Subject: Half-track attachment for a small farm tractor

We sell equipment to farms in hill and marsh country. Their light tractors bog down in snow and soft ground for months each year, and a crawler is too dear. We want a half-track attachment: a bolt-on track on each side, driven by the tractor's own rear wheel, while the front wheels still steer. We expect to sell 1,000 kits a year, one pair of tracks each, and want a works cost under €2,000 a kit.

The tractor weighs 1,200 kg with its driver and fuel, and pulls 10 kN, forwards or in reverse. Its 10-28 rear tyres are 1,155 mm across and 270 wide, with 17 lugs on each side of the tread. Farmers set them to treads of 1,321, 1,422 or 1,524 mm, and the kit must suit all three. The axle housings are round: 130 mm diameter at 351 mm from the tractor's middle, 110 at 614, and free for clamps from 330 to 700. The mudguard pads are centred 500 mm out, with faces 69 mm above and below the axle and two 17.5 mm holes 100 apart, fore and aft. The front tyres are 728 mm across, 1,810 ahead of the rear axle. No drilling or welding on the tractor, please. The mudguards must stay on, but may move inboard.

Each track should be at least 350 mm wide, with no more than 1,950 over both at the narrowest tread, for gates. Rear implements stay in use, so nothing may reach more than 700 mm behind the axle. The front of the track must rise 200 mm over a ridge and drop 50 into a hollow without going slack, and take 2.5 kN upward there.

Each side should weigh under 150 kg. Two people should fit the kit in half a day with hand tools, and a farmer must be able to replace a broken piece of track in the field. Expect mud, slush and frost: bearings must be sealed and greasable.

# The design

**What pulls on the track**

The differential shares the 10 kN equally, so each track pulls 5 kN. I add about a third for set tension and uneven grip, which makes 6.6 kN. Reverse is the worst case: the rear tyre then pulls the upper run, the pull goes round the front wheel, and both runs haul that wheel rearward with 13.2 kN. This load sizes most of the steelwork.

A second wheel behind the axle, even one of 400 mm, would break the 700 mm limit, since it has to stand clear of a 1,155 mm tyre. I put an idler ahead, with its centre 1,016 mm from the axle's. That leaves 108 mm between the tyres, and just under 120 mm from the track to the front tyre.

**A track that a farmer can mend**

A moulded rubber track needs a large mould, which 2,000 tracks a year would have to pay for, and one tear scraps it. Pinned steel plates 419 mm wide and 5 thick would weigh 1.6 kg a pitch, or 77 kg a track before any pins. I choose two rubber and canvas belts joined by 48 narrow steel cross links. A link weighs 0.8 kg, so a set is 38 kg. Links of 8 mm would add 23 kg, more than the mass limit leaves.

Each belt is 89 mm wide. Two 9 mm bolt holes leave 71 mm, and at 500 N/mm that bears 35.5 kN against 3.3 kN at work. The links are C45, blanked, pressed and hardened; 96,000 a year justify the tools. Each is arched 34 mm outward to cradle the tyre and keep the track centred. Its long edges curl outward to bite the soil.

Friction alone would slip in slush, so each link carries a cold-headed stud that stands between the tyre's lugs, on alternate sides. The loop is 4,694 mm, so the studs of one side stand 195.6 mm apart. The lugs stand 2π × 538 / 17 = 198.8 mm apart at the belt's radius. The track starts 1.6 % short, and stretch brings it towards the lugs' pitch.

The belt ends meet in rolled eyes, joined by bolts, bushes and side links like a chain. The track can be wrapped round both tyres while open, then closed with spanners.

**The idler and its arm**

The idler carries a bought 4.50-16 tyre, which the same arches cradle. At 660 mm across, it bends the 12 mm belts to a 290 mm radius, a surface strain of 6/290 = 2.1 %. A 400 mm wheel would make it 3.8 %. The wheel is two identical 3 mm DC01 pressings, so one set of tools makes both. They are welded to a turned hub with two taper roller bearings.

A fork would need a crosspiece between the tyres, where only 38 mm remains when the idler is drawn back. I use a single arm inboard of the tyre. The idler's plane is then 199.5 mm from the arm's axis, and the reverse pull bends the arm with 2.63 kN·m. A 76 × 5 tube in S355 (18,585 mm³) sees 142 MPa, or 154 with the direct thrust. The spindle is 28.6 mm thick at its shoulder, 61 mm from the wheel's plane: 13.2 kN × 61 / 2,286 mm³ = 352 MPa. S355 would have no margin, so it is 42CrMo4, preheated for welding.

**Keeping the track tight while it swings**

A pivot on the axle's centre would hold the tension constant, but needs a split bearing round the housing. A pivot 400 mm ahead, on the line of centres, loses 14 mm of centre distance at 200 mm of rise, and 26 mm of slack appears. I put it 160 mm ahead and 24 below the axle, where the cross tube stands wholly ahead of the axle plate. The centres then stay between 1,013 and 1,017 mm apart over the whole swing.

At rest the track's pull passes just below the pivot and presses the idler down. Near full lift it passes 31.5 mm above and pushes up with 416 N·m. The tension spring must beat that: at 24 N/mm and 103 mm of stretch it pulls 2.46 kN at a 221 mm lever, or 543 N·m. A lug on the arm stops the swing against the axle plate, so the spring can neither unhook nor overstretch.

The idler's spindle sits in a slider on the arm. A screw pushes it forward and five bolts clamp it. It goes back 70 mm, which frees about 136 mm of loop for coupling, and forward 60 mm to take up stretch.

**Three treads on one bracket**

An axle plate hangs from the housing on two U-bolts and the mudguard bolts. Two side bars hold a 252 mm pivot shaft. The arm's cross tube fills part of it and two clamped bushings, 50.8 mm long, fill the rest. Both outboard, one each side, or both inboard give the treads. The axle plate has three matching pairs of holes for the spring holder. At the narrowest tread a bracket moves the mudguard 75 mm inboard.

The narrowest tread loads the 40 mm shaft most: 14.0 kN at the outer bar × 130 mm / 6,283 mm³ = 290 MPa. It is hardened, ground shafting, as the needles need.

For the cost aim, the bracket and arm are mostly laser-cut plate and sawn sections, MIG welded in jigs and painted. At 2,000 to 8,000 pieces a year, castings would need patterns and machining. Tyres, bearings, seals, caps, nipples, nuts and most kinds of bolt are bought.

**Putting it together**

The shop welds the frames and wheels, bores the hubs and cross tubes, paints, and then presses in needles, cups and seals. It builds arm into bracket, wheel with tyre, and flat track in a pitch jig. The farmer takes off the rear wheel, clamps on the bracket, fits slider and idler, hooks in the spring, puts the rear wheel back, wraps and couples the track, tensions it, locks the slider and sets the spring's nut.

**Check against the brief**

- Width: met, with 400 mm links in a 419 mm track against the 350 asked, and 1,746 over both against 1,950, to the ends of the coupling bolts.
- Reach behind the axle: met, about 590 mm of the 700 allowed.
- Rise and drop: met, 295 and 71 mm for the 200 and 50 needed. The loop's length need changes by only −5 to +2 mm.
- 2.5 kN upward: missed until the side bars are thicker, though the stop holds on paper. At full lift and full take-up it bears 2.5 × 912 / 53.5 = 43 kN, or about 180 MPa on the lug's face, part of which lies over an unused holder hole. The pivot shaft and side bars, which carry the stop's force as well, are to be tested; a full reverse pull at the same moment could bend the bars. Reversing over a ridge can bring both, so the bars must be thicker before release, worked out for the two together and for the 100 kN named below.
- 10 kN pull: missed at the track's joint until the couplings are hardened or thicker. There 3.3 kN × 9.25 mm / 84 mm³ bends their 3 mm straps to 363 MPa, and unhardened C45 yields at about 340. The sections worked above hold a steady pull, but fatigue at the spindle's fillet has still to be worked out; the wheel, welds, belts' bolted ends, slider clamp, side bars, pivot screws and U-bolts are to be tested.
- Treads: met, within 2 mm.
- Steering: to be tested. Straight ahead, about 40 mm remains at the worst arm position with all the take-up used; full lock will take some of it.
- Mass: estimated at 135 kg a side as drawn, to be weighed. The strengthening must fit into the 15 kg left below the limit.
- No drilling or welding, mudguards kept: met.
- Field repair: met; links, studs and belts are bolted.
- Sealing and grease: met, with seals and a nipple at hub and pivot.
- Half a day's fitting: to be tested.
- Cost: not costed; parts and labour must be added up against the €2,000 before release. The shared wheel pressing, bought tyre, stamped links and plate frames serve it.

Weak spots remain. Half the tractor's weight on one idler at full lift would put about 100 kN on the stop with all the take-up used, and some 770 MPa in the pivot shaft, so the handbook forbids it. A driver crossing a ditch can't always obey, so the shaft, the pivot screws, the stop and the axle plate under it must be made strong enough for this load before release. The model doesn't have these changes yet: it still shows these parts, the side bars and the couplings as they were before strengthening. At full preload and full lift the spring's hooks see 4.13 kN × 34 / 170 mm³ = 826 MPa before the effect of their curvature; their fatigue life must be worked out with it, and the hooks reshaped if it falls short. I estimate that the one-sided arm and its pivot shaft spring about 8 mm outboard at peak pull, which is still to be tested. Tyres with another lug count need their studs placed to suit. An idler tyre 25 mm smaller uses 17 mm of the take-up.

design.py (build123d, millimetres) builds the pieces and their assembly, and ends with product, the parts list, where each made piece names the folder of its shop programs. Its other words: bodies: what moves as one, the first standing still; order: each copy with the way it comes from, and how far; show: about six seconds of the product at work; part_of: the larger machine; yearly: how many are made in a year; spec: the ratings, loads, sizes and flows of such a product. Part 1 of 2:

FILE: design.py
"""Half track attachment for a wheeled farm tractor: two tracks, each round a rear tyre and a sprung idler.

x runs to the tractor's rear, its left side is -y, and the rear axle lies at x = 0.
"""
from math import acos, asin, atan2, cos, degrees, hypot, radians, sin, sqrt, tan

from build123d import *


# Tracks
TREAD, TREAD_STEP, WHEEL_CENTRES = 1321, 50.8, 1016  # the narrowest of three treads
TRACK_W, BELT_W, BELT_T = 419, 89, 12
BELTING = "five-ply rubber and canvas belting, 500 N/mm, covers of NR"  # 44 kN a belt, against 3.3 at work
REAR_WRAP, IDLER_WRAP, BELT_Z = 538, 290, 52
LINKS, JOINT_ANGLE = 48, 23  # the belt joint stands behind the rear wheel, above its axle
LINK_L, LINK_W, LINK_T, ARCH, ARCH_HALF = 400, 50, 5, 34, 98
LINK_FLAT, LINK_CURL = 18, 70  # the trough: its flat floor, and the angle by which its edges turn up
BOLT_D, BOLT_L, BOLT_LEAD, BOLT_HEAD, BOLT_DOME, BOLT_NECK = 8, 32, 1.25, 14, 3, 4
BOLT_SPAN, BOLT_HOLE, BOLT_SQUARE, SQUARE_R = 36, 9, 9, 0.8
CLEAT_L, CLEAT_W, CLEAT_T = 68, 32, 3
STUD_Y, STUD_D, STUD_TIP, STUD_H, STUD_EDGE = 106, 28, 25, 28, 0.8  # one stud a link; every second link is turned end for end
STUD_CUP, STUD_FLOOR = 20, BELT_T + CLEAT_T  # the nut lies sunk in the stud, clear of the tyre
COUPLING_W, COUPLING_TAIL, EYE_R, EYE_CURL = 56, 16, 7.75, 290
PIN_BUSH_D, PIN_BUSH_L = 2 * EYE_R - 0.5, COUPLING_W + 1  # the nut clamps the bush, and the eye turns on it
SIDE_LINK_PITCH, SIDE_LINK_W, SIDE_LINK_T, PIN_HOLE = 25, 23, 4, 11  # ISO 8678 M10

# Idler wheel; z runs outboard from its middle plane
RIM_R, RIM_W, RIM_FLANGE, WELL_R, WHEEL_T = 202.8, 76, 219, 168, 3  # 16 x 3.00 D rim
BEAD_TAPER, BEAD_SEAT, RIM_LIP = 5, 20, 12  # its bead seats, and the curl of its flanges
TYRE_W, TYRE_WALL, DISC_Z, VALVE_HOLE = 124, 12, 24, 11.5  # 4.50-16 tyre
HUB_D, HUB_NOSE, HUB_IN, HUB_OUT, HUB_BORE, NIPPLE_Z = 82, 60, -70, 38, 42, -36  # both discs sit on the nose, the inner one against the barrel
INNER_BEARING, OUTER_BEARING = (28.575, 63.5, 20.6, 20.6, 15.9), (19.05, 49.225, 18, 19.05, 14.3)  # 15112/15250, 09067/09195: bore, outside, widths
INNER_CONE_Z, OUTER_CONE_Z, SEAL_SEAT, SEAL_D, SEAL_W = -61, 32, 40, 68, 7
SHOULDER_R, CONE_CORNER = 3, 3.5  # the spindle's fillet, and the corner of the 15112 cone that clears it
SPINDLE_THREAD, SPINDLE_END, SPLIT_PIN_Z = 16, 57, 51.5  # M16 x 1.5
SPINDLE_NUT, SPLIT_PIN_D, SPLIT_PIN_L, SPLIT_PIN_OPEN = 24, 3.6, 32, 80  # DIN 935 across its flats; ISO 1234 4 x 32, and the angle of its legs
PRESS_FIT, SLIP_FIT, WELD_FIT = 0.04, 0.02, 0.4  # cups in their seats, cones on the spindle, pieces that are welded into holes
CAP_T, CAP_H, CAP_TIP, CAP_GRIP, CAP_SEAT = 1, 25, 26, 8, OUTER_BEARING[1] + PRESS_FIT  # a stock grease cap for the 1.938 in bore

# Axle bracket and pivot; y is counted outboard from the tractor's middle
PLATE_T, PLATE_Y, PLATE_X, PLATE_DROP = 15, (326, 661), 120, 72  # its front edge takes the arm's stop
BAR_T = 12  # side bars, seating lugs and stop lug
AXLE_SEATS = ((351, 130, 1), (614, 110, -1))  # y and diameter under each U-bolt, and the side of its lugs
U_ROD, U_LEG, U_THREAD, M16_HOLE, M20_HOLE = 16, 108, 45, 17.5, 21
SEAT_LUG, SEAT_LUG_OFFSET = 42, 22
PIVOT_X, PIVOT_DROP, BAR_H = -160, 24, 64  # from the axle: just above the line of the wheel centres, so the track stays tight and presses the idler down
SHAFT_D, SHAFT_L, SHAFT_TAP, LOCK_WASHER_T = 40, 252, 36, 3.4
CROSS_D, CROSS_L, NEEDLE_D, NEEDLE_L, RETAINER_D, RETAINER_DEPTH = 70, 144, 47, 20, 52, 8
THRUST_T = 3  # a bronze washer at each end of the cross tube
BUSH_T, BUSH_GAP, BUSH_EAR, BUSH_SCREW, BUSH_SLOPE = 4, 3, 53, 42, 55
PAD_Y, PAD_X, GUARD_Y, GUARD_T, WASHER_T = 500, 50, 425, 8, 3  # mudguard bolts

# Arm and slider; x runs along the arm
ARM_Y, ARM_D, ARM_WALL, ARM_L = 461, 76, 5, 1010
WAY_H, LUG_T, LUG_H, LUG_REACH = 45, 10, 96, 106
SLACKEN, TAKE_UP = 70, 60  # the slider's travel back to couple the track, and forward as the belts stretch
BOX_L, BOX_W, BOX_H, BOX_WALL, BOX_R, BOX_VENT = 100, ARM_D + 2, 50, 6, 9, 34
JAW_L, JAW_T, JAW_R, JAW_GAP, JAW_BOLT, JAW_EDGE, JAW_BOLTS, JAW_PITCH = 160, 8, 12, 6, 81, 97, 5, 32  # the jaws are bent across the grain
JAW_PLAY = 0.8  # the slack jaws stand off the tube; tight, they grip it and their flanges meet before they yield
SCREW_D, SCREW_Y, TRACK_SCREW_L = 20, 81, 200
SQUARE_NUT, SQUARE_NUT_H, SCREW_LEAD = 30, 16, 2.5

# Suspension
FIN_X, FIN_T, FIN_DROP, FIN_ROOT, FIN_NOSE = -545, 8, 215, 130, 22
HOLDER_T, HOLDER_R, HOLDER_EAR, HOLDER_BOLT, HOLDER_EDGE, HOLDER_NOTCH = 12, 26, (70, 120), 46, 72, 44
SLEEVE_D, SLEEVE_BORE, SLEEVE_L, SLEEVE_DROP = 34, 22, 64, 160  # the spring comes in line with its screw as its pull grows
SCREW_L, SCREW_THREAD, SCREW_FLAT, SCREW_EYE, HOOK_HOLE, HOOK_CHAMFER = 265, 195, 36, 18, 15, 1.5
SPRING_WIRE, SPRING_D, SPRING_COILS, SPRING_FREE, SPRING_STRETCH = 12, 80, 28, 472, 25  # 24 N/mm
PRELOAD_TRAVEL = 70  # with the arm on its stop, this stretches the spring 172 of its 178
DROOP, LIFT, STOP_HEEL, STOP_TAIL = -5, 20, 70, 45  # the idler drops 70 and rises 295, until the stop lug meets the axle plate

# The tractor that carries the kit
LUGS, LUG_W, LUG_PHASE, REAR_RIM_R, DRUM_Y = 17, 38, 5, 355.5, 770  # 10-28 tyre; lugs a side, with the studs between them
FRONT_X, FRONT_Y, FRONT_TYRE_R, FRONT_TYRE_W, FRONT_RIM_R, CAMBER, KING_PIN_Y = -1810, 660, 364, 114, 246, 3, 545
HOOD_X, HOOD_L, HOOD_Z, HOOD_RISE, PROW, PANEL_T = -2088, 1265, 988, 1.2, 12, 3  # the nose, the lower edge, and the angles of the top and of the prow
GRILLE_Z, GRILLE_H, GRILLE_SLOTS, GRILLE_PITCH = -214, 378, 13, 11.5
LAMP_X, LAMP_Y, LAMP_Z, LAMP_D, LAMP_L, GLASS_D, LAMP_FOOT = -1980, 360, 1048, 168, 92, 134, (98, 56)
SEAT_X, SEAT_Z, SEAT_RAKE, STEERING_R, COLUMN_D = -352, 925, 26, 207, 30

# Worked out from the sizes above
AXLE_Z, IDLER_Z = BELT_Z + REAR_WRAP, BELT_Z + IDLER_WRAP
IDLER_X = -sqrt(WHEEL_CENTRES**2 - (AXLE_Z - IDLER_Z) ** 2)
TOP_SLOPE = 2 * degrees(asin((AXLE_Z - IDLER_Z) / WHEEL_CENTRES))
RUNS = (  # from the joint, over the top: length, radius
    (radians(90 + TOP_SLOPE - JOINT_ANGLE) * REAR_WRAP, REAR_WRAP), (-IDLER_X, None),
    (radians(180 - TOP_SLOPE) * IDLER_WRAP, IDLER_WRAP), (-IDLER_X, None), (radians(90 + JOINT_ANGLE) * REAR_WRAP, REAR_WRAP))
LOOP = sum(length for length, _ in RUNS)
PITCH = LOOP / LINKS
BELT_GAP, BELT_Y = PITCH - LINK_W, (TRACK_W - BELT_W) / 2
LINK_BOLTS = [side * BELT_Y + y for side in (-1, 1) for y in (-BOLT_SPAN / 2, BOLT_SPAN / 2)]
EYE_Z, HALF_TURN = EYE_R - BELT_T / 2, PITCH / 2 / REAR_WRAP
EYE_X = ((REAR_WRAP + EYE_Z) * sin(HALF_TURN) - SIDE_LINK_PITCH / 2) / cos(HALF_TURN)
IDLER_R = IDLER_WRAP + BELT_T / 2 + ARCH
INNER_CUP_Z, OUTER_CUP_Z = INNER_CONE_Z + INNER_BEARING[2], OUTER_CONE_Z - OUTER_BEARING[2]
PLATE_Z = AXLE_Z - PLATE_DROP - PLATE_T  # underside
PIVOT_Z, SHAFT_Y = AXLE_Z - PIVOT_DROP, ARM_Y - CROSS_L / 2 - THRUST_T
ARM_REACH, ARM_SLOPE = hypot(PIVOT_X - IDLER_X, PIVOT_Z - IDLER_Z), degrees(atan2(PIVOT_Z - IDLER_Z, PIVOT_X - IDLER_X))
WAY_Y = sqrt((ARM_D / 2) ** 2 - (ARM_D / 2 - ARM_WALL) ** 2) + WAY_H  # the slideway's face
LUG_X = -ARM_REACH + JAW_L / 2 + SLACKEN
SPINDLE_ROOT = ARM_Y + WAY_Y - TREAD / 2
HOLDER_X, GUARD_FOOT = sum(HOLDER_EAR) / 2, PLATE_DROP - WASHER_T + GUARD_T

AXLE = Pos(0, 0, AXLE_Z)
OUTBOARD, ALONG, FLIP, CROSS = Rot(90, 0, 0), Rot(0, 90, 0), Rot(180, 0, 0), Rot(0, 0, 90)  # z to the left, to the rear, down; a quarter turn
ARM = Pos(PIVOT_X, -ARM_Y, PIVOT_Z) * Rot(0, -ARM_SLOPE, 0)
SLIDER, CROSS_TUBE = ARM * Pos(-ARM_REACH, 0, 0), ARM * Rot(0, -55, 0)  # its nipple points up
IDLER = Pos(IDLER_X, -TREAD / 2, IDLER_Z) * OUTBOARD
STEERING, HOOD = Pos(-770, 0, 1266) * Rot(0, 28, 0), Pos(HOOD_X, 0, HOOD_Z)
FRONT_WHEEL, LAMP = Pos(FRONT_X, -FRONT_Y, FRONT_TYRE_R) * Rot(90 + CAMBER, 0, 0), Pos(LAMP_X, -LAMP_Y, LAMP_Z) * ALONG
FIN_EYE = (ARM * Pos(FIN_X, 0, -FIN_DROP)).position
SLEEVE_Z, SPRING_L, HOOK_PLAY = PLATE_Z - SLEEVE_DROP, SPRING_FREE + SPRING_STRETCH, 1.3
SPRING = Pos(FIN_EYE) * Rot(0, degrees(acos((SLEEVE_Z - FIN_EYE.Z) / (SPRING_L + 2 * HOOK_PLAY))), 0) * CROSS * Pos(0, 0, HOOK_PLAY)

# Middle lines of the bent plates, and the inside radii at their corners
JAW_TOP, JAW_FLANGE = (BOX_W + JAW_T) / 2, (JAW_GAP + JAW_T) / 2
JAW_KNEE = (ARM_D + JAW_T + 2 * JAW_PLAY) / sqrt(2) - JAW_TOP
JAW_LINE = [(-WAY_Y - BOX_H - 8, JAW_TOP), (JAW_KNEE, JAW_TOP), (JAW_KNEE + JAW_TOP - JAW_FLANGE, JAW_FLANGE), (JAW_EDGE, JAW_FLANGE)]
HOLDER_LINE = [(0, -SLEEVE_DROP + SLEEVE_D / 2), (0, -HOLDER_T / 2), (HOLDER_EDGE, -HOLDER_T / 2)]
HOLDER_SIDE = [(SLEEVE_L / 2 - 4, HOLDER_LINE[0][1]), (HOLDER_EAR[1], -HOLDER_NOTCH - 14), (HOLDER_EAR[1], 0), (HOLDER_EAR[0], 0), (HOLDER_EAR[0], -HOLDER_NOTCH)]
BUSH_PEAK, BUSH_FLANGE = (SHAFT_D + BUSH_T) / 2 / cos(radians(BUSH_SLOPE)), (BUSH_GAP + BUSH_T) / 2
BUSH_FOOT = (BUSH_PEAK - BUSH_FLANGE) / tan(radians(BUSH_SLOPE))
BUSH_LINE = [(-BUSH_EAR, BUSH_FLANGE), (-BUSH_FOOT, BUSH_FLANGE), (0, BUSH_PEAK), (BUSH_FOOT, BUSH_FLANGE), (BUSH_EAR, BUSH_FLANGE)]
JAW_RADII, HOLDER_RADII, BUSH_RADII = (JAW_R, JAW_R), (HOLDER_R,), (BUSH_T, SHAFT_D / 2, BUSH_T)
JAW_HOLES = [(k - (JAW_BOLTS - 1) / 2) * JAW_PITCH for k in range(JAW_BOLTS)]

UP, DOWN = (Align.CENTER, Align.CENTER, Align.MIN), (Align.CENTER, Align.CENTER, Align.MAX)


def on_track(distance):
    """The place on the belt's middle at a distance from the joint: z points out of the loop, -x along it."""
    place = AXLE * Rot(0, 90 - JOINT_ANGLE, 0) * Pos(0, 0, REAR_WRAP)
    for length, radius in RUNS:
        step = min(distance, length)
        place *= Pos(0, 0, -radius) * Rot(0, -degrees(step / radius), 0) * Pos(0, 0, radius) if radius else Pos(-step, 0, 0)
        distance -= step
    return place


def band(line, radii, thick):
    """The section of a bent plate, from its middle line and inside radii."""
    with BuildSketch() as section:
        with BuildLine():
            FilletPolyline(line, radius=[r + thick / 2 for r in radii])
        trace(line_width=thick)
    return section.sketch


def turned(*profile):
    """A round piece from its half section, as (radius, z)."""
    with BuildPart() as piece:
        with BuildSketch(Plane.XZ):
            Polygon(*profile)
        revolve()
    return piece.part


# ---- Track

def make_belt():
    ends = [BELT_GAP / 2, *(sum(length for length, _ in RUNS[:k]) for k in range(1, len(RUNS))), LOOP - BELT_GAP / 2]
    with BuildPart() as belt:
        with BuildLine() as path:
            for start, end, (_, radius) in zip(ends, ends[1:], RUNS):
                a, b, c = (on_track(s).position for s in (start, (start + end) / 2, end))
                ThreePointArc(a, b, c) if radius else Line(a, c)
        with BuildSketch(on_track(ends[0]) * Rot(0, 90, 0)):
            Rectangle(BELT_T, BELT_W)
        sweep(path=path.line)
        with Locations(*[on_track((k + 0.5) * PITCH) for k in range(LINKS)]), GridLocations(0, BOLT_SPAN, 1, 2):
            Cylinder(BOLT_HOLE / 2, 2 * BELT_T, mode=Mode.SUBTRACT)
    return belt.part


def trough():
    flat, curl_r = LINK_FLAT / 2, (LINK_W - LINK_FLAT) / 2 / radians(LINK_CURL)
    with BuildSketch(Plane.XZ.offset(LINK_L / 2)) as section:
        with BuildLine():
            under = JernArc((flat, 0), (1, 0), curl_r + LINK_T / 2, LINK_CURL)
            over = JernArc((flat, LINK_T), (1, 0), curl_r - LINK_T / 2, LINK_CURL)
            Line(under @ 1, over @ 1)
            mirror(about=Plane.YZ)
            Line((-flat, 0), under @ 0)
            Line((-flat, LINK_T), over @ 0)
        make_face()
    return section.sketch.face()


def arch():
    with BuildLine(Plane.YZ) as path:
        Line((-LINK_L / 2, 0), (-ARCH_HALF, 0))
        TangentArc((-ARCH_HALF, 0), (-ARCH_HALF / 2, ARCH / 2), tangent=(1, 0))
        ThreePointArc((-ARCH_HALF / 2, ARCH / 2), (0, ARCH), (ARCH_HALF / 2, ARCH / 2))
        TangentArc((ARCH_HALF, 0), (ARCH_HALF / 2, ARCH / 2), tangent=(-1, 0))
        Line((ARCH_HALF, 0), (LINK_L / 2, 0))
    return Wire(path.line.edges())


def make_cross_link():
    section, path = trough(), arch()
    with BuildPart() as link:
        sweep(section, path)
        with BuildSketch(), Locations(*[(0, y) for y in (*LINK_BOLTS, STUD_Y)]):
            RectangleRounded(BOLT_SQUARE, BOLT_SQUARE, SQUARE_R)
        extrude(amount=2 * LINK_T, both=True, mode=Mode.SUBTRACT)
    return link.part


BOLT_CROWN = (BOLT_HEAD**2 / 4 + (BOLT_DOME - 0.6) ** 2) / (2 * (BOLT_DOME - 0.6))  # the dome's radius, above a rim of 0.6


def make_track_bolt():
    with BuildPart() as bolt:
        with BuildSketch(Plane.XZ):
            with BuildLine():
                Polyline((0, BOLT_DOME), (0, -BOLT_L), (BOLT_D / 2, -BOLT_L), (BOLT_D / 2, 0), (BOLT_HEAD / 2, 0), (BOLT_HEAD / 2, 0.6))
                RadiusArc((0, BOLT_DOME), (BOLT_HEAD / 2, 0.6), BOLT_CROWN)
            make_face()
        revolve()
        Box(BOLT_D, BOLT_D, BOLT_NECK, align=DOWN)
    return bolt.part


def make_cleat():
    with BuildPart() as cleat:
        with BuildSketch():
            SlotOverall(CLEAT_L, CLEAT_W)
            with GridLocations(BOLT_SPAN, 0, 2, 1):
                Circle(BOLT_HOLE / 2, mode=Mode.SUBTRACT)
        extrude(amount=CLEAT_T)
    return cleat.part


def make_drive_stud():
    with BuildPart() as stud:
        Cone(STUD_D / 2, STUD_TIP / 2, STUD_H, align=UP)
        chamfer(stud.edges().filter_by(GeomType.CIRCLE), STUD_EDGE)
        with Locations((0, 0, STUD_H)):
            CounterBoreHole(BOLT_HOLE / 2, STUD_CUP / 2, STUD_H - STUD_FLOOR)
    return stud.part


def make_coupling():
    with BuildPart() as coupling:
        with BuildSketch(Plane.XZ):
            with BuildLine():
                Line((-COUPLING_TAIL, CLEAT_T / 2), (EYE_X, CLEAT_T / 2))
                JernArc((EYE_X, CLEAT_T / 2), (1, 0), EYE_R + CLEAT_T / 2, EYE_CURL)
            trace(line_width=CLEAT_T)
        extrude(amount=COUPLING_W / 2, both=True)
        with GridLocations(0, BOLT_SPAN, 1, 2):
            Hole(BOLT_HOLE / 2)
    return coupling.part


def make_coupling_bush():
    with BuildPart() as bush:
        Cylinder(PIN_BUSH_D / 2, PIN_BUSH_L)
        Hole(PIN_HOLE / 2)
    return bush.part


def make_coupling_link(square):
    with BuildPart() as link:
        with BuildSketch():
            SlotCenterToCenter(SIDE_LINK_PITCH, SIDE_LINK_W)
            with GridLocations(SIDE_LINK_PITCH, 0, 2, 1):
                RectangleRounded(PIN_HOLE, PIN_HOLE, SQUARE_R, mode=Mode.SUBTRACT) if square else Circle(PIN_HOLE / 2, mode=Mode.SUBTRACT)
        extrude(amount=SIDE_LINK_T)
    return link.part


# ---- Idler wheel

def bead_seat(z, under=0):
    """The point of the rim's tapered seat at z, or so far under it."""
    return RIM_R - under - (RIM_W / 2 - z) * tan(radians(BEAD_TAPER)), z


FLANGE_Z = (RIM_W + WHEEL_T) / 2
WELL_FOOT, WELL_BRIM = Vector(WELL_R, WHEEL_T / 2), Vector(bead_seat(FLANGE_Z - BEAD_SEAT, WHEEL_T / 2))
WHEEL_LINE = [((HUB_NOSE + WELD_FIT) / 2, DISC_Z), (88, DISC_Z), (140, WHEEL_T / 2), WELL_FOOT, WELL_BRIM, bead_seat(FLANGE_Z, WHEEL_T / 2), (RIM_FLANGE - 2.5, FLANGE_Z), (RIM_FLANGE, FLANGE_Z + RIM_LIP)]
WHEEL_RADII = (120, 25, 8, 8, 6, 8)
VALVE = Rot(90, 0, 0) * Pos((WELL_FOOT + WELL_BRIM) / 2) * Rot(-90, -(WELL_BRIM - WELL_FOOT).get_angle(Vector(1, 0)), 0)
RIM_PLUG = IDLER * FLIP * VALVE * Pos(0, 0, -WHEEL_T / 2)


def make_wheel_half():  # disc and half of the drop-centre rim in one pressing
    with BuildPart() as half:
        with BuildSketch(Plane.XZ):
            add(band(WHEEL_LINE, WHEEL_RADII, WHEEL_T))
        revolve()
        split(bisect_by=Plane.XY.offset(FLANGE_Z + RIM_LIP - 1), keep=Keep.BOTTOM)  # the lip is trimmed flat
        with Locations(VALVE):
            Cylinder(VALVE_HOLE / 2, 4 * WHEEL_T, mode=Mode.SUBTRACT)
    return half.part


INNER_SEAT, OUTER_SEAT = (INNER_BEARING[1] - PRESS_FIT) / 2, (OUTER_BEARING[1] - PRESS_FIT) / 2
HUB_STEP = -DISC_Z - WHEEL_T / 2
HUB_BARREL = [(HUB_D / 2 - 1, HUB_IN), (HUB_D / 2, HUB_IN + 1), (HUB_D / 2, HUB_STEP + 1)]
HUB_SNOUT = [(HUB_NOSE / 2 - 2, HUB_OUT), (HUB_NOSE / 2, HUB_OUT - 2), (HUB_NOSE / 2, HUB_STEP), (HUB_D / 2, HUB_STEP)]
SEAL_FLOOR = HUB_IN + 1 + SEAL_W
HUB_INNER_BORE = [(SEAL_D / 2 + 0.5, HUB_IN), (SEAL_D / 2, HUB_IN + 1), (SEAL_D / 2, SEAL_FLOOR), (INNER_SEAT + 0.5, SEAL_FLOOR), (INNER_SEAT, SEAL_FLOOR + 1),
                  (INNER_SEAT, INNER_CUP_Z), (INNER_SEAT - 4, INNER_CUP_Z), (INNER_SEAT - 4, NIPPLE_Z + 4), (HUB_BORE / 2, NIPPLE_Z + 9)]
HUB_OUTER_BORE = [(OUTER_SEAT + 0.5, HUB_OUT), (OUTER_SEAT, HUB_OUT - 1), (OUTER_SEAT, OUTER_CUP_Z), (HUB_BORE / 2, OUTER_CUP_Z)]


def make_hub():
    with BuildPart() as hub:
        add(turned(*HUB_BARREL[:-1], *HUB_SNOUT[::-1], *HUB_OUTER_BORE, *HUB_INNER_BORE[::-1]))
        with Locations(Pos(-HUB_D / 2, 0, NIPPLE_Z) * Rot(0, -90, 0)):
            Cylinder(3, 9, align=DOWN, mode=Mode.SUBTRACT)  # M6
            Cylinder(2.5, HUB_D / 2, align=DOWN, mode=Mode.SUBTRACT)
    return hub.part


INNER_JOURNAL, OUTER_JOURNAL = (INNER_BEARING[0] - SLIP_FIT) / 2, (OUTER_BEARING[0] - SLIP_FIT) / 2
SHANK_R, SHANK_END = (SEAL_SEAT - WELD_FIT) / 2, HUB_IN - 10

SPINDLE_LINE = [(SHANK_R - 1, SPINDLE_ROOT + 1), (SHANK_R, SPINDLE_ROOT + 2), (SHANK_R, SHANK_END), (SEAL_SEAT / 2, SHANK_END + 2), (SEAL_SEAT / 2, INNER_CONE_Z - 1.5), (SEAL_SEAT / 2 - 0.8, INNER_CONE_Z),
                (INNER_JOURNAL, INNER_CONE_Z), (INNER_JOURNAL, INNER_CUP_Z + 4), (OUTER_JOURNAL, OUTER_CUP_Z - 4), (OUTER_JOURNAL, OUTER_CONE_Z - 3),
                (SPINDLE_THREAD / 2, OUTER_CONE_Z - 1), (SPINDLE_THREAD / 2, SPINDLE_END - 1), (SPINDLE_THREAD / 2 - 1, SPINDLE_END)]


def make_spindle():
    with BuildPart() as spindle:
        add(turned((0, SPINDLE_ROOT + 1), *SPINDLE_LINE, (0, SPINDLE_END)))
        fillet(spindle.edges().sort_by_distance((INNER_JOURNAL, 0, INNER_CONE_Z)).filter_by(GeomType.CIRCLE)[0], SHOULDER_R)
        with Locations(Pos(0, 0, SPLIT_PIN_Z) * Rot(0, 90, 0)):
            Hole(2)
    return spindle.part


# ---- Slider and arm

def make_slider_box():
    with BuildPart() as box:
        with BuildSketch(Plane.XZ):
            RectangleRounded(BOX_L, BOX_H, BOX_R)
            RectangleRounded(BOX_L - 2 * BOX_WALL, BOX_H - 2 * BOX_WALL, BOX_R - BOX_WALL, mode=Mode.SUBTRACT)
        extrude(amount=BOX_W / 2, both=True)
        Hole(SEAL_SEAT / 2)
        with Locations((BOX_VENT, 0, 0)):
            Hole(2.5)  # vent and drain
    return box.part


def make_slider_jaw():
    with BuildPart() as jaw:
        with BuildSketch(Plane.XZ):
            add(band(JAW_LINE, JAW_RADII, JAW_T))
        extrude(amount=JAW_L / 2, both=True)
        with BuildSketch(), Locations(*[(JAW_BOLT, y) for y in JAW_HOLES]):
            RectangleRounded(BOLT_SQUARE, BOLT_SQUARE, SQUARE_R)
        extrude(amount=JAW_TOP, mode=Mode.SUBTRACT)
    return jaw.part


def make_arm_tube():
    with BuildPart() as tube:
        with BuildSketch(Plane.YZ):
            Circle(ARM_D / 2)
            Circle(ARM_D / 2 - ARM_WALL, mode=Mode.SUBTRACT)
        extrude(amount=-ARM_L)
        Cylinder(CROSS_D / 2, 2 * ARM_D, rotation=(90, 0, 0), mode=Mode.SUBTRACT)  # coped to the cross tube
    return tube.part


def make_slideway():
    with BuildPart() as way:
        with BuildSketch(Plane.YZ):
            Rectangle(ARM_D, WAY_H, align=(Align.CENTER, Align.MIN))
            with Locations((0, ARM_WALL)):
                Rectangle(ARM_D - 2 * ARM_WALL, WAY_H, align=(Align.CENTER, Align.MIN), mode=Mode.SUBTRACT)
        extrude(amount=LUG_X + ARM_L)
    return way.part


def make_screw_lug():
    with BuildPart() as lug:
        with BuildSketch() as outline:
            Rectangle(LUG_REACH, LUG_H, align=(Align.MIN, Align.CENTER))
            fillet(outline.vertices().group_by(Axis.X)[-1], 20)
            Circle(ARM_D / 2, mode=Mode.SUBTRACT)
            with Locations((SCREW_Y, 0)):
                Circle(M20_HOLE / 2, mode=Mode.SUBTRACT)
        extrude(amount=LUG_T)
    return lug.part


def fin_outline():
    root, brow, tip = -ARM_D / 2, FIN_NOSE - FIN_DROP, -FIN_NOSE - FIN_DROP
    with BuildSketch() as outline:
        Polygon((0, root), (-FIN_ROOT, root), (-1.5 * FIN_NOSE, tip), (FIN_NOSE, tip), (FIN_NOSE, brow), (-3, brow))
        fillet(outline.vertices().filter_by(lambda corner: corner.Y < root and abs(corner.X) > 3), 12)
        fillet(outline.vertices().sort_by_distance((0, brow))[0], 4)
    return outline.face()


def make_spring_fin():
    with BuildPart() as fin:
        with BuildSketch(Plane.XZ):
            add(fin_outline())
            with Locations((0, -FIN_DROP)):
                Circle(HOOK_HOLE / 2, mode=Mode.SUBTRACT)
        extrude(amount=FIN_T / 2, both=True)
        chamfer([edge for edge in fin.edges().filter_by(GeomType.CIRCLE) if edge.is_closed], HOOK_CHAMFER)
    return fin.part


def make_stop_lug():  # its toe meets the axle plate's front edge as the arm drops, its heel the plate's top as it rises
    edge, top = -PLATE_X - PIVOT_X, PLATE_Z + PLATE_T - PIVOT_Z
    toe = [Vector(edge, z).rotate(Axis.Z, DROOP - ARM_SLOPE) for z in (top - PLATE_T - 4, top + 4)]
    heel = [Vector(x, z).rotate(Axis.Z, LIFT - ARM_SLOPE) for x, z in ((edge - 4, top), (STOP_HEEL, top), (STOP_HEEL, top + 18))]
    with BuildPart() as lug:
        with BuildSketch(Plane.XZ) as outline:
            Polygon((0, -ARM_D / 2), (-STOP_TAIL, -ARM_D / 2), (-STOP_TAIL, -ARM_D / 2 - BAR_T), *toe, *heel, (CROSS_D / 4, CROSS_D / 3), (0, 0))
            fillet([outline.vertices().sort_by_distance(corner)[0] for corner in (*toe, *heel)], 3)
            Circle(CROSS_D / 2, mode=Mode.SUBTRACT)
            with Locations((0, -CROSS_D / 2)):
                Circle(8, mode=Mode.SUBTRACT)  # room for the arm tube's weld
        extrude(amount=BAR_T / 2, both=True)
    return lug.part


NEEDLE_SEAT = (NEEDLE_D - PRESS_FIT) / 2
CROSS_BORE = [(RETAINER_D / 2 + 0.5, 0), (RETAINER_D / 2, -1), (RETAINER_D / 2, -RETAINER_DEPTH), (NEEDLE_SEAT + 0.5, -RETAINER_DEPTH), (NEEDLE_SEAT, -RETAINER_DEPTH - 1)]  # from each end


def make_cross_tube():
    half = [(r, CROSS_L / 2 + z) for r, z in ((CROSS_D / 2, -1), (CROSS_D / 2 - 1, 0), *CROSS_BORE)]
    with BuildPart() as tube:
        add(turned(*half, *[(r, -z) for r, z in reversed(half)]))
        with Locations(Pos(CROSS_D / 2, 0, 0) * ALONG):
            Cylinder(3, 9, align=DOWN, mode=Mode.SUBTRACT)  # M6
            Cylinder(2.5, CROSS_D / 2, align=DOWN, mode=Mode.SUBTRACT)
    return tube.part


def make_spring_screw():  # M20; the flattened end takes the spring's hook
    with BuildPart() as screw:
        with BuildSketch():
            Rectangle(0.4 * SCREW_D, 1.96 * SCREW_D)
        extrude(amount=SCREW_FLAT)
        with BuildSketch(Plane.XY.offset(SCREW_FLAT)):
            Rectangle(0.4 * SCREW_D, 1.96 * SCREW_D)
        with BuildSketch(Plane.XY.offset(SCREW_FLAT + 1.2 * SCREW_D)):
            Circle(SCREW_D / 2)
        loft()
        extrude(screw.faces().sort_by(Axis.Z)[-1], amount=SCREW_L - SCREW_FLAT - 1.2 * SCREW_D)
        with Locations(Pos(0, 0, SCREW_EYE) * Rot(0, 90, 0)):
            Hole(HOOK_HOLE / 2)
        chamfer([edge for edge in screw.edges().filter_by(GeomType.CIRCLE) if abs(edge.radius - HOOK_HOLE / 2) < 0.1], HOOK_CHAMFER)
    return screw.part


# ---- Axle bracket, pivot and spring

HOLDER_HOLES = [ARM_Y - HOLDER_BOLT + k * TREAD_STEP for k in range(3)]


def make_axle_plate():  # x runs outboard
    with BuildPart() as plate:
        with BuildSketch():
            with Locations((sum(PLATE_Y) / 2, 0)):
                RectangleRounded(PLATE_Y[1] - PLATE_Y[0], 2 * PLATE_X, 8)
            holes = [(y, (d + U_ROD) / 2) for y, d, _ in AXLE_SEATS] + [(y, HOLDER_X) for y in HOLDER_HOLES] + [(PAD_Y, PAD_X)]
            with Locations(*[(y, side * x) for y, x in holes for side in (-1, 1)]):
                Circle(M16_HOLE / 2, mode=Mode.SUBTRACT)
        extrude(amount=PLATE_T)
    return plate.part


def make_side_bar():  # welded on against a gauge as long as the pivot shaft
    front, back, pivot = PIVOT_X - BAR_H / 2, PIVOT_X + BAR_H / 2, PIVOT_Z - PLATE_Z
    with BuildPart() as bar:
        with BuildSketch(Plane.XZ) as outline:
            Polygon((PLATE_X, -BAR_H), (PLATE_X, 0), (back, 0), (back, pivot + BAR_H / 2), (front, pivot + BAR_H / 2), (front, -BAR_H))
            fillet(outline.vertices().group_by(Axis.Y)[-1], 25)
            fillet(outline.vertices().sort_by_distance((front, -BAR_H))[0], BAR_H)
            fillet(outline.vertices().sort_by_distance((back, 0))[0], 6)
            with Locations((PIVOT_X, pivot)):
                Circle(M20_HOLE / 2, mode=Mode.SUBTRACT)
        extrude(amount=BAR_T / 2, both=True)
    return bar.part


def make_seating_lug():
    with BuildPart() as lug:
        with BuildSketch(Plane.XZ):
            Polygon((5, 0), (SEAT_LUG + 5, 0), (SEAT_LUG + 5, SEAT_LUG), (SEAT_LUG, SEAT_LUG), (5, 5))
        extrude(amount=BAR_T / 2, both=True)
    return lug.part


def make_u_bolt(seat):  # M16, round an axle housing of this diameter
    r = (seat + U_ROD) / 2
    with BuildPart() as bolt:
        with BuildLine(Plane.XZ):
            Line((r, -U_LEG), (r, 0))
            CenterArc((0, 0), r, 0, 180)
            Line((-r, 0), (-r, -U_LEG))
        with BuildSketch(Plane(origin=(r, 0, -U_LEG))):
            Circle(U_ROD / 2)
        sweep()
    return bolt.part


def make_pivot_shaft():
    with BuildPart() as shaft:
        Cylinder(SHAFT_D / 2, SHAFT_L)
        chamfer(shaft.edges().filter_by(GeomType.CIRCLE), 1.5)
        with Locations(Pos(0, 0, SHAFT_L / 2), Rot(180, 0, 0) * Pos(0, 0, SHAFT_L / 2)):
            Cylinder(10, SHAFT_TAP, align=DOWN, mode=Mode.SUBTRACT)  # M20
            Cylinder(17.5 / 2, SHAFT_TAP + 8, align=DOWN, mode=Mode.SUBTRACT)
    return shaft.part


def make_bushing_half():
    with BuildPart() as half:
        with BuildSketch(Plane.XZ):
            add(band(BUSH_LINE, BUSH_RADII, BUSH_T))
        extrude(amount=TREAD_STEP / 2, both=True)
        with GridLocations(2 * BUSH_SCREW, 0, 2, 1):
            Hole(3.3)
    return half.part


def make_spring_holder():  # x runs inboard
    with BuildPart() as holder:
        with BuildSketch(Plane.XZ):
            add(band(HOLDER_LINE, HOLDER_RADII, HOLDER_T))
        extrude(amount=HOLDER_EAR[1], both=True)
        with BuildSketch(Plane.YZ):
            Polygon(*HOLDER_SIDE, *[(-y, z) for y, z in reversed(HOLDER_SIDE)])
        extrude(amount=HOLDER_EDGE, both=True, mode=Mode.INTERSECT)
        with Locations((HOLDER_BOLT, -HOLDER_X), (HOLDER_BOLT, HOLDER_X)):
            Hole(M16_HOLE / 2)
    return holder.part


def make_sleeve():
    with BuildPart() as sleeve:
        Cylinder(SLEEVE_D / 2, SLEEVE_L)
        Hole(SLEEVE_BORE / 2)
    return sleeve.part


def make_spring():
    with BuildPart() as spring:
        Cylinder(SPRING_D / 2, SPRING_L, align=UP)
        Hole(SPRING_D / 2 - SPRING_WIRE)
    return spring.part


def make_mudguard_bracket():  # x runs outboard
    with BuildPart() as bracket:
        with BuildSketch():
            with Locations(((PAD_Y + GUARD_Y) / 2, 0)):
                RectangleRounded(PAD_Y - GUARD_Y + 52, 2 * PAD_X + 52, 8)
                with GridLocations(PAD_Y - GUARD_Y, 2 * PAD_X, 2, 2):
                    Circle(M16_HOLE / 2, mode=Mode.SUBTRACT)
        extrude(amount=GUARD_T)
    return bracket.part


# ---- Bought parts

def make_ring(bore, outside, high):
    with BuildPart() as ring:
        Cylinder(outside / 2, high, align=UP)
        Hole(bore / 2)
    return ring.part


def make_nut(thread, flats, high, sides=6, flange=0, slot=0):
    with BuildPart() as nut:
        with BuildSketch():
            RegularPolygon(flats / 2, sides, major_radius=False, rotation=180 / sides)
        extrude(amount=high)
        if flange:
            Cylinder(flange / 2, 2, align=UP)
        if slot:
            with Locations((0, 0, high)), PolarLocations(0, 3):
                Box(2 * flats, slot, 6, align=DOWN, mode=Mode.SUBTRACT)
        Hole(thread / 2)
    return nut.part


def make_hex_bolt(thread, length, flats, high):
    with BuildPart() as bolt:
        with BuildSketch():
            RegularPolygon(flats / 2, 6, major_radius=False)
        extrude(amount=high)
        Cylinder(thread / 2, length, align=DOWN)
    return bolt.part


def make_round_bolt(thread, length, head, high, neck=0):
    with BuildPart() as bolt:
        with BuildSketch(Plane.XZ):
            with BuildLine():
                Polyline((0, high), (0, -length), (thread / 2, -length), (thread / 2, 0), (head / 2, 0))
                TangentArc((0, high), (head / 2, 0), tangent=(1, 0))
            make_face()
        revolve()
        if neck:
            Box(thread, thread, neck, align=DOWN)
    return bolt.part


def make_bearing_cup(bore, outside, wide, cone, cup):
    return turned((outside / 2 - 5, 0), (outside / 2, 0), (outside / 2, cup), (outside / 2 - 5 + cup / 4, cup))


def make_bearing_cone(bore, outside, wide, cone, cup, corner=0):  # with its rollers and cage
    race = outside / 2 - 5.03
    with BuildPart() as ring:
        add(turned((bore / 2, wide - cone), (race + (wide - cone) / 4, wide - cone), (race + cup / 4, cup), (bore / 2 + 5, wide), (bore / 2, wide)))
        if corner:
            fillet(ring.faces().sort_by(Axis.Z)[-1].inner_wires()[0].edges(), corner)
    return ring.part


def make_seal(shaft, outside):  # as moulded: the lip presses on the shaft, the rim on the bore
    r, big = shaft / 2, outside / 2 + 0.15
    return turned((r + 1.5, 0), (big, 0), (big, SEAL_W), (big - 2.5, SEAL_W), (big - 2.5, 2), (r + 2.5, 2), (r + 2.5, 6.5), (r + 1.5, 6.5), (r - 0.8, 5), (r + 1.5, 2))


def make_hub_cap():  # its bead stops it on the hub, and takes a screwdriver under it
    r, tip = CAP_SEAT / 2, CAP_TIP / 2
    outside = [(r - 0.4, -CAP_GRIP), (r, 1 - CAP_GRIP), (r, 0), (r + 2, 0), (r + 2, 2), (r - 1, 3.5), (r - 2, 11), (r - 5, 17), (tip + 1, 20), (tip, CAP_H - 2), (tip - 3, CAP_H), (0, CAP_H)]
    inside = [(r - CAP_T, -CAP_GRIP), (r - CAP_T, 0), *[(max(x - CAP_T, 0), z - CAP_T) for x, z in outside[5:]]]
    return turned(*outside, *reversed(inside))


def make_grease_nipple():
    with BuildPart() as nipple:
        with BuildSketch():
            RegularPolygon(3.5, 6, major_radius=False, rotation=30)
        extrude(amount=3)
        add(turned((0, -5.5), (2.4, -5.5), (3, -4.9), (3, 3), (2.45, 4.4), (2.45, 5.8), (3.25, 6.8), (3.25, 7.9), (1.6, 10.5), (1, 10.5), (1, 10), (0, 10)))
        with Locations((0, 0, 9.6)):
            Sphere(0.9)  # the ball that shuts it
        with Locations((0, 0, 3)):
            Cylinder(1.25, 8.5, align=DOWN, mode=Mode.SUBTRACT)
    return nipple.part


def make_rim_plug():  # shuts the inner half's valve hole against the tube
    return turned((0, -1.5), (9, -1.5), (9, 0), (6, 0), (6, WHEEL_T + 0.2), (7, WHEEL_T + 0.6), (5, WHEEL_T + 3), (0, WHEEL_T + 3))


def make_split_pin():  # as fitted, with its legs bent apart behind the nut
    r = SPLIT_PIN_D / 2
    with BuildPart() as pin:
        with BuildLine(Plane.YZ) as leg:
            bend = JernArc((0, -SPINDLE_NUT), (0, -1), SPLIT_PIN_D, SPLIT_PIN_OPEN)
            PolarLine(bend @ 1, SPLIT_PIN_L - SPINDLE_NUT - bend.length, direction=bend % 1)
        with BuildSketch(Plane.XY.offset(-SPINDLE_NUT)):
            Circle(r)
            split(bisect_by=Plane.XZ.offset(-0.05), keep=Keep.BOTTOM)
        sweep(path=leg.line)
        mirror(about=Plane.XZ)
        Cylinder(r, SPINDLE_NUT, align=DOWN)
        with Locations(Pos(0, 0, 3) * ALONG):
            Torus(2.5, 1)
    return pin.part


def oval(crown, high, wide, reach, steps):
    """A tyre's section, to so many degrees each side of its crown, in short straights"""
    turns = [radians(reach) * (2 * k / steps - 1) for k in range(steps + 1)]
    return [(crown - high / 2 * (1 - cos(t)), wide / 2 * sin(t)) for t in turns]


def whole(half):
    """A section from its half above the middle plane."""
    return [*half, *[(r, -z) for r, z in reversed(half) if z]]


TYRE_H = IDLER_R - RIM_R - 8


def make_idler_tyre():
    bead = RIM_W / 2
    heel = [(RIM_R + 14, bead), (RIM_R + 6, bead), bead_seat(bead - 6), bead_seat(bead - TYRE_WALL), (RIM_R + 2, 20), (WELL_R + 10, 5)]
    with BuildPart() as tyre:
        with BuildSketch(Plane.XZ):
            Polygon(*oval(IDLER_R, TYRE_H, TYRE_W, 135, 18), *whole(heel))
            with Locations((IDLER_R - TYRE_H / 2, 0)), GridLocations(0, TYRE_W - 2, 1, 2):
                Rectangle(6, 6)  # a rib on each sidewall
            with Locations((IDLER_R, -16), (IDLER_R, 16)):
                Rectangle(14, 4, mode=Mode.SUBTRACT)  # tread grooves
        revolve()
        with Locations(VALVE * Pos(0, 0, -8)):
            Cylinder(4.5, 43, align=UP)
    return tyre.part


# ---- The tractor

CASTINGS = (  # x from and to, half width, z from and to, corner radius
    (-2025, -1960, 160, 560, HOOD_Z, 15), (-2000, -1880, 100, 540, 600, 10), (-1905, -1760, 130, 410, 650, 70),  # radiator, its foot, front support
    (-1780, -1220, 115, 400, 630, 70), (-1775, -1220, 140, 620, 642, 4), (-1770, -1220, 100, 630, 900, 15), (-1760, -1300, 112, 890, 945, 22),  # sump, its flange, block, head
    (-1260, -1090, 180, 785, HOOD_Z, 8), (-1275, -1080, 192, 776, 792, 4),  # battery box and tray
    (-935, -790, 105, 740, 880, 40), (-900, -845, 172, 865, HOOD_Z, 30), (-850, -700, 150, 790, 900, 25),  # steering box, dash, tool tray
    (-960, -620, 145, 450, 790, 80), (-635, -600, 165, 430, 806, 95), (-610, -280, 150, 440, 800, 90), (-780, -480, 90, 780, 870, 30),  # gearbox, flange, centre housing, gear cover
    (-300, 230, 185, 400, 835, 60), (-330, 120, 110, 790, 860, 20), (-440, -280, 45, SEAT_Z - 14, SEAT_Z, 4),  # rear housing, lift cover, seat plate
    (FRONT_X - 30, FRONT_X + 30, KING_PIN_Y, 570, 640, 8))  # front axle
FITTINGS = (  # round parts: from, to, diameter
    ((-1232, 0, 610), (-1200, 0, 610), 420), ((-1905, 0, 800), (-1760, 0, 800), 90), ((-1750, 0, 915), (-1970, 0, 950), 44),  # clutch flange, fan hub, hose
    ((-1735, -148, 800), (-1565, -148, 800), 112), ((-1640, -148, 800), (-1605, -148, 800), 122), ((-1810, -148, 800), (-1730, -148, 800), 36), ((-1785, -148, 800), (-1760, -148, 800), 92),  # dynamo
    ((-1470, -146, 745), (-1470, -146, 890), 104), ((-1470, -146, 880), (-1470, -146, 898), 116), ((-1470, -146, 890), (-1470, -146, 925), 22),  # oil filter
    ((-1395, -148, 722), (-1165, -148, 722), 104), ((-1385, -148, 722), (-1360, -148, 722), 114), ((-1420, -148, 722), (-1390, -148, 722), 64),  # starter
    ((-1535, -80, 650), (-1535, -165, 705), 54), ((-1600, -90, 725), (-1600, -135, 725), 40),  # oil filler, drain cock
    *[((x, -55, 940), (x, -55, 982), 22) for x in range(-1700, -1300, 112)], *[((x, -100, 918), (x, -122, 918), 22) for x in range(-1720, -1300, 76)],  # plugs, head bolts
    *[((x, -182, 785), (x, -182, 984), 14) for x in (-1245, -1160, -1105)], ((-1095, -150, 820), (-890, -150, 960), 9), ((-1100, -165, 880), (-890, -120, 930), 8),  # battery straps, leads
    ((-870, -120, 600), (-870, -245, 600), 40), ((-870, -228, 600), (-930, -228, 690), 26), ((-926, -228, 680), (-996, -228, 837), 18), ((-996, -265, 840), (-996, -190, 840), 30),  # clutch pedal
    ((-660, -70, 820), (-655, -122, 890), 20), ((-655, -120, 885), (-640, -130, 955), 14), ((-641, -130, 948), (-638, -131, 968), 40),  # gear lever
    ((-310, 0, 820), (-310, 0, SEAT_Z - 6), 70), ((-405, 0, 780), (-405, 0, SEAT_Z - 6), 80),  # seat post and spring
    ((-864, -175, 800), (-864, 175, 800), 50), ((-460, -140, 640), (-460, -162, 640), 150))  # sector shaft, side cover
LINKAGE = (  # on each side: king pin, steering arm, drag link, drop arm, radius rod
    ((FRONT_X, KING_PIN_Y + 8, 315), (FRONT_X, KING_PIN_Y - 8, 725), 76), ((FRONT_X, KING_PIN_Y - 8, 700), (FRONT_X - 15, 400, 712), 32),
    ((FRONT_X - 15, 415, 712), (-864, 188, 670), 22), ((-864, 192, 645), (-864, 155, 805), 34), ((FRONT_X, 430, 600), (-907, 130, 588), 36))


def rod(start, end, d):
    return Solid.make_cylinder(d / 2, (Vector(end) - start).length, Plane(start, z_dir=Vector(end) - start))

def make_tractor_chassis():
    (_, large, _), (_, small, _) = AXLE_SEATS
    with BuildPart() as chassis:
        for x0, x1, half, z0, z1, r in CASTINGS:
            with BuildSketch(Plane.YZ.offset(x0)), Locations((0, (z0 + z1) / 2)):
                RectangleRounded(2 * half, z1 - z0, r)
            extrude(amount=x1 - x0)
        with Locations(Pos(-1205, 0, 612) * ALONG):
            Cone(196, 140, 300, align=UP)  # clutch housing
        linkage = [rod(*part) for part in LINKAGE]
        add([*(rod(*part) for part in FITTINGS), *linkage, *(part.mirror(Plane.XZ) for part in linkage)])
        add(both(Solid.make_cylinder(30, FRONT_Y - KING_PIN_Y), FRONT_WHEEL * FLIP))  # stub axles
        with Locations(AXLE * OUTBOARD, AXLE * OUTBOARD * FLIP):  # axle housings, with mudguard pads and brake drums
            add(turned((0, 100), (165, 100), (165, 200), (130, 200), (large / 2, 330), (large / 2, 400), (small / 2, 415), (small / 2, 700), (150, 700), (150, DRUM_Y), (40, DRUM_Y), (40, 788), (26, 790), (24, 802), (0, 802)))
            with Locations((0, 0, PAD_Y)):
                Box(2 * PAD_X + 40, 2 * (PLATE_DROP - WASHER_T), 50)
        with Locations(AXLE), GridLocations(2 * PAD_X, 2 * PAD_Y, 2, 2):
            Cylinder(M16_HOLE / 2, 2 * PLATE_DROP, mode=Mode.SUBTRACT)
    return chassis.part


HOOD_ROWS = ((52, 2, 202), (105, 9, 197), (148, 23, 179), (183, 48, 146), (205, 82, 102), (214, 120, 54))  # height, set-back of the nose, half width
BEAD_ROWS = ((0, 0, 202), (7, -4, 206), (17, -4, 206), (25, 1, 201), (31, -3, 205), (41, -3, 205), HOOD_ROWS[0])
NOSE_ROWS = ((-546, 20, 188), (-530, -2, 193), (-500, -15, 196), (-455, -22, 196), (-400, -22, 196), (0, 5, 196))
PANEL_EDGE = ((586, -2), (462, -32), (340, -86), (249, -176), (199, -305), (172, -470), (146, -522), (85, -547))
HOOD_WAIST, HOOD_TOP, PANEL_Y = HOOD_ROWS[0][0], HOOD_ROWS[-1][0], NOSE_ROWS[-1][2]
FILLER = Pos(HOOD_ROWS[-1][1], 0, HOOD_TOP) * Rot(0, -HOOD_RISE, 0) * Pos(30, 0, 10)


def prow(rows, wall=0, ruled=True):
    """A body through level sections with a blunt point and round corners; above the beads they rise toward the rear."""
    with BuildPart() as body:
        for z, nose, half in rows:
            half, sweep_back = half - wall, (half - wall) * tan(radians(PROW))
            with BuildSketch(Pos(nose + wall, 0, z) * Rot(0, -HOOD_RISE * max(z - HOOD_WAIST, 0) / (HOOD_TOP - HOOD_WAIST), 0)):
                with BuildLine():
                    side = FilletPolyline((HOOD_L + 40 - nose, half), (sweep_back, half), (0, 0), (sweep_back, -half), (HOOD_L + 40 - nose, -half), radius=[half / 6, half / 3, half / 6])
                    Line(side @ 1, side @ 0)
                make_face()
        loft(ruled=ruled)
    return body.part


def make_bonnet():
    hood, nose = prow(HOOD_ROWS, ruled=False), prow(NOSE_ROWS)
    bar = nose.moved(Pos(-5, 0, -1)) & Box(160, 44, 1200)  # the grille's middle bar
    strip = hood.moved(Pos(-5, 0, 5)) & extrude(Polygon(*whole([(-60, 23), (40, 23), (HOOD_L + 60, 95)])), 500, dir=(0, 0, 1))  # raised, along the top
    with BuildPart() as grille:
        add([nose, bar])
        add(prow(((-540, 24, 188), *NOSE_ROWS[1:]), PANEL_T), mode=Mode.SUBTRACT)
        with BuildSketch(Plane.XZ):
            with BuildLine():
                Spline(*PANEL_EDGE)
                Polyline(PANEL_EDGE[-1], (85, -600), (2 * HOOD_L, -600), (2 * HOOD_L, 10), (PANEL_EDGE[0][0], 10), PANEL_EDGE[0])
            make_face()
        extrude(amount=HOOD_L, both=True, mode=Mode.SUBTRACT)
        with Locations(*[Pos(0, 0, GRILLE_Z) * Rot(0, 0, side * PROW) * Pos(0, -side * (32 + k * GRILLE_PITCH), 0) for side in (-1, 1) for k in range(GRILLE_SLOTS)]):
            Box(60, 7, GRILLE_H, mode=Mode.SUBTRACT)
        with Locations((0, 0, -104), (0, 0, -262)):
            Box(80, 14, 116, mode=Mode.SUBTRACT)  # slots in the middle bar
        with Locations((0, 0, -268)), GridLocations(0, 2 * PANEL_Y - 30, 1, 2):
            Box(120, 3, 520, mode=Mode.SUBTRACT)  # seams between grille and side panels
        with Locations(Pos(0, 0, -405) * ALONG):
            Cylinder(17, 80, mode=Mode.SUBTRACT)  # for the starting handle
        with Locations(*[Pos(108, side * PANEL_Y, -456) * Rot(-90 * side, 0, 0) for side in (-1, 1)]):
            Cone(13, 8, 6, align=UP)  # side panel bolts
        for side in (-1, 1):  # lamp brackets
            foot = Vector(LAMP_X + LAMP_FOOT[1] - HOOD_X, side * LAMP_Y, LAMP_Z - LAMP_FOOT[0] - HOOD_Z)
            add([rod(foot, foot - (0, 0, 30), 30), rod(foot - (0, 0, 15), (foot.X + 25, side * (PANEL_Y - 9), foot.Z - 62), 18)])
    with BuildPart() as bonnet:
        add([hood, strip])
        add(prow(BEAD_ROWS))
        with Locations(Pos(HOOD_L, 0, 0) * Rot(0, -14, 0)):
            Box(200, 500, 600, align=(Align.MIN, Align.CENTER, Align.CENTER), mode=Mode.SUBTRACT)
        add(grille.part)
        with Locations(FILLER):
            Cylinder(24, 30, align=DOWN)  # filler neck
        with Locations((HOOD_L - 205, 0, HOOD_TOP + 15)):
            Cone(24, 16, 30, align=UP)  # knob of the fuel hatch
        with Locations(HOOD.inverse() * STEERING):
            Cylinder(COLUMN_D / 2, 255, align=DOWN, mode=Mode.SUBTRACT)
    return bonnet.part


def make_filler_cap():
    with BuildPart() as cap:
        with BuildSketch(FILLER * OUTBOARD):
            with BuildLine():
                Polyline((-66, 0), (58, 0), (68, 32))
                RadiusArc((-66, 0), (68, 32), 230)
            make_face()
        extrude(amount=16, both=True)
        with BuildSketch(FILLER):
            SlotOverall(140, 50)
        extrude(amount=4)
    return cap.part


def make_head_lamp():  # x points down
    with BuildPart() as lamp:
        with BuildSketch(Plane.XZ):
            with BuildLine():
                shell = Polyline((0, LAMP_L), (0, 0), (GLASS_D / 2, 0), (LAMP_D / 2 - 4, 9), (LAMP_D / 2, 26), (LAMP_D / 2 - 3, 28))
                TangentArc(shell @ 0, shell @ 1, tangent=(1, 0))
            make_face()
        revolve()
        add(rod((40, 0, LAMP_FOOT[1]), (LAMP_FOOT[0], 0, LAMP_FOOT[1]), 24))  # stalk
    return lamp.part


def make_lamp_glass():
    return turned((0, 0), (0, -13), (26, -11), (50, -6), (GLASS_D / 2, 0))


def make_steering_wheel():
    with BuildPart() as wheel:
        with BuildSketch(Plane.XZ), Locations((STEERING_R, 0)):
            RegularPolygon(10.5, 16)
        revolve()
        with Locations((0, 0, -15)):
            Cone(26, 18, 55, align=DOWN)
            Cylinder(COLUMN_D / 2, 240, align=DOWN)
        with PolarLocations(0, 3, 40):
            add(rod((8, 0, -52), (STEERING_R, 0, -1), 12))
    return wheel.part


def make_seat():
    pan = [(0, 0), (125, 0), (170, 10), (208, 32), (236, 66), (252, 112), (262, 240)]
    with BuildPart() as seat:
        add(turned(*pan, *[(0.975 * r, z + 6) for r, z in reversed(pan)]))
        split(bisect_by=Pos(0, 0, 84) * Rot(0, -SEAT_RAKE, 0) * Plane.XY, keep=Keep.BOTTOM)
    return seat.part


GUARD_DISH = ((0, -34), (540, -34), (585, -24), (620, -6), (647, 18), (672, 48), (700, 92))  # radius, and y from the bolts
GUARD_EDGE = ((90, GUARD_FOOT), (250, 180), (385, 250), (436, 330), (368, 505), (262, 598), (115, 662), (-50, 682), (-200, 640), (-325, 556), (-457, 452), (-550, 330), (-505, 262), (-300, 185), (-90, GUARD_FOOT))


def make_mudguard():  # the right one
    def dish(proud):
        return turned(*[(r, GUARD_Y + y - proud) for r, y in GUARD_DISH], *[(r, GUARD_Y + y + 4) for r, y in reversed(GUARD_DISH)]).rotate(Axis.X, -90)

    def inside(scale_by):
        with BuildSketch(Plane.XZ) as outline:
            with BuildLine():
                edge = Spline(*[(x * scale_by, GUARD_FOOT + (z - GUARD_FOOT) * scale_by) for x, z in GUARD_EDGE])
                Line(edge @ 1, edge @ 0)
            make_face()
        return extrude(outline.sketch, 2 * GUARD_Y, dir=(0, 1, 0))

    shell = (dish(9) & inside(1)) - (dish(20).moved(Pos(0, -4, 0)) & inside(0.965))  # with a rolled rim
    with BuildPart() as guard:
        add(shell)
        with Locations(*[Pos(0, GUARD_Y - 32, 0) * Rot(0, turn, 0) * Pos(0, 0, 345) for turn in (-36, 0, 36)]):
            Box(26, 16, 340)  # pressed ribs
        with Locations((0, GUARD_Y - 4, GUARD_FOOT)):
            Box(2 * PAD_X + 52, 56, 6, align=UP)
        with Locations((0, GUARD_Y, GUARD_FOOT)), GridLocations(2 * PAD_X, 0, 2, 1):
            Cylinder(M16_HOLE / 2, 20, mode=Mode.SUBTRACT)
    return guard.part


def make_front_wheel():
    with BuildPart() as wheel:
        add(turned((0, 0), (95, 0), (110, 30), (198, 15), (208, -40), (FRONT_RIM_R + 15, -50), (FRONT_RIM_R, -40), (FRONT_RIM_R, 40), (FRONT_RIM_R + 15, 50), (FRONT_RIM_R + 8, 56),
                   (228, 42), (214, 15), (185, 35), (112, 52), (102, 42), (55, 42), (48, 66), (26, 72), (24, 92), (0, 95)))
        with Locations((0, 0, 38)), PolarLocations(78, 6):
            Cylinder(10, 18, align=UP)
    return wheel.part


def make_front_tyre():
    with BuildPart() as tyre:
        with BuildSketch(Plane.XZ):
            Polygon(*oval(FRONT_TYRE_R, 108, FRONT_TYRE_W, 120, 16), *whole([(FRONT_RIM_R + 18, 40), (FRONT_RIM_R, 40)]))
            with Locations((FRONT_TYRE_R, -20), (FRONT_TYRE_R, 20)):
                Rectangle(22, 7, mode=Mode.SUBTRACT)
        revolve()
    return tyre.part


def make_rear_wheel():
    face = DRUM_Y - TREAD / 2
    with BuildPart() as wheel:
        add(turned((40, face), (104, face), (125, 118), (228, 98), (296, 42), (324, 42), (324, -85), (349, -92), (349, -120), (377, -124), *whole([(377, -117), (REAR_RIM_R, -115)]), (374, 123), (351, 119), (348, 92),
                   (331, 84), (327, 50), (302, 50), (290, 66), (265, 88), (230, 107), (182, 121), (125, 127), (104, 124), (98, 116), (40, 116)))
        with BuildSketch(Plane.XY.offset(114)), PolarLocations(74, 8, 22.5):
            RegularPolygon(13, 6)  # wheel nuts
        extrude(amount=18)
        with BuildSketch(Plane.XY.offset(48)), PolarLocations(314, 6):
            RegularPolygon(11, 6)  # rim bolts
        extrude(amount=22)
    return wheel.part


CARCASS = ((554, 0), (549, 30), (535, 62), (513, 93), (490, 117), (465, 130), (440, 135), (410, 129), (385, 115), (REAR_RIM_R - 1, 115))  # radius, y
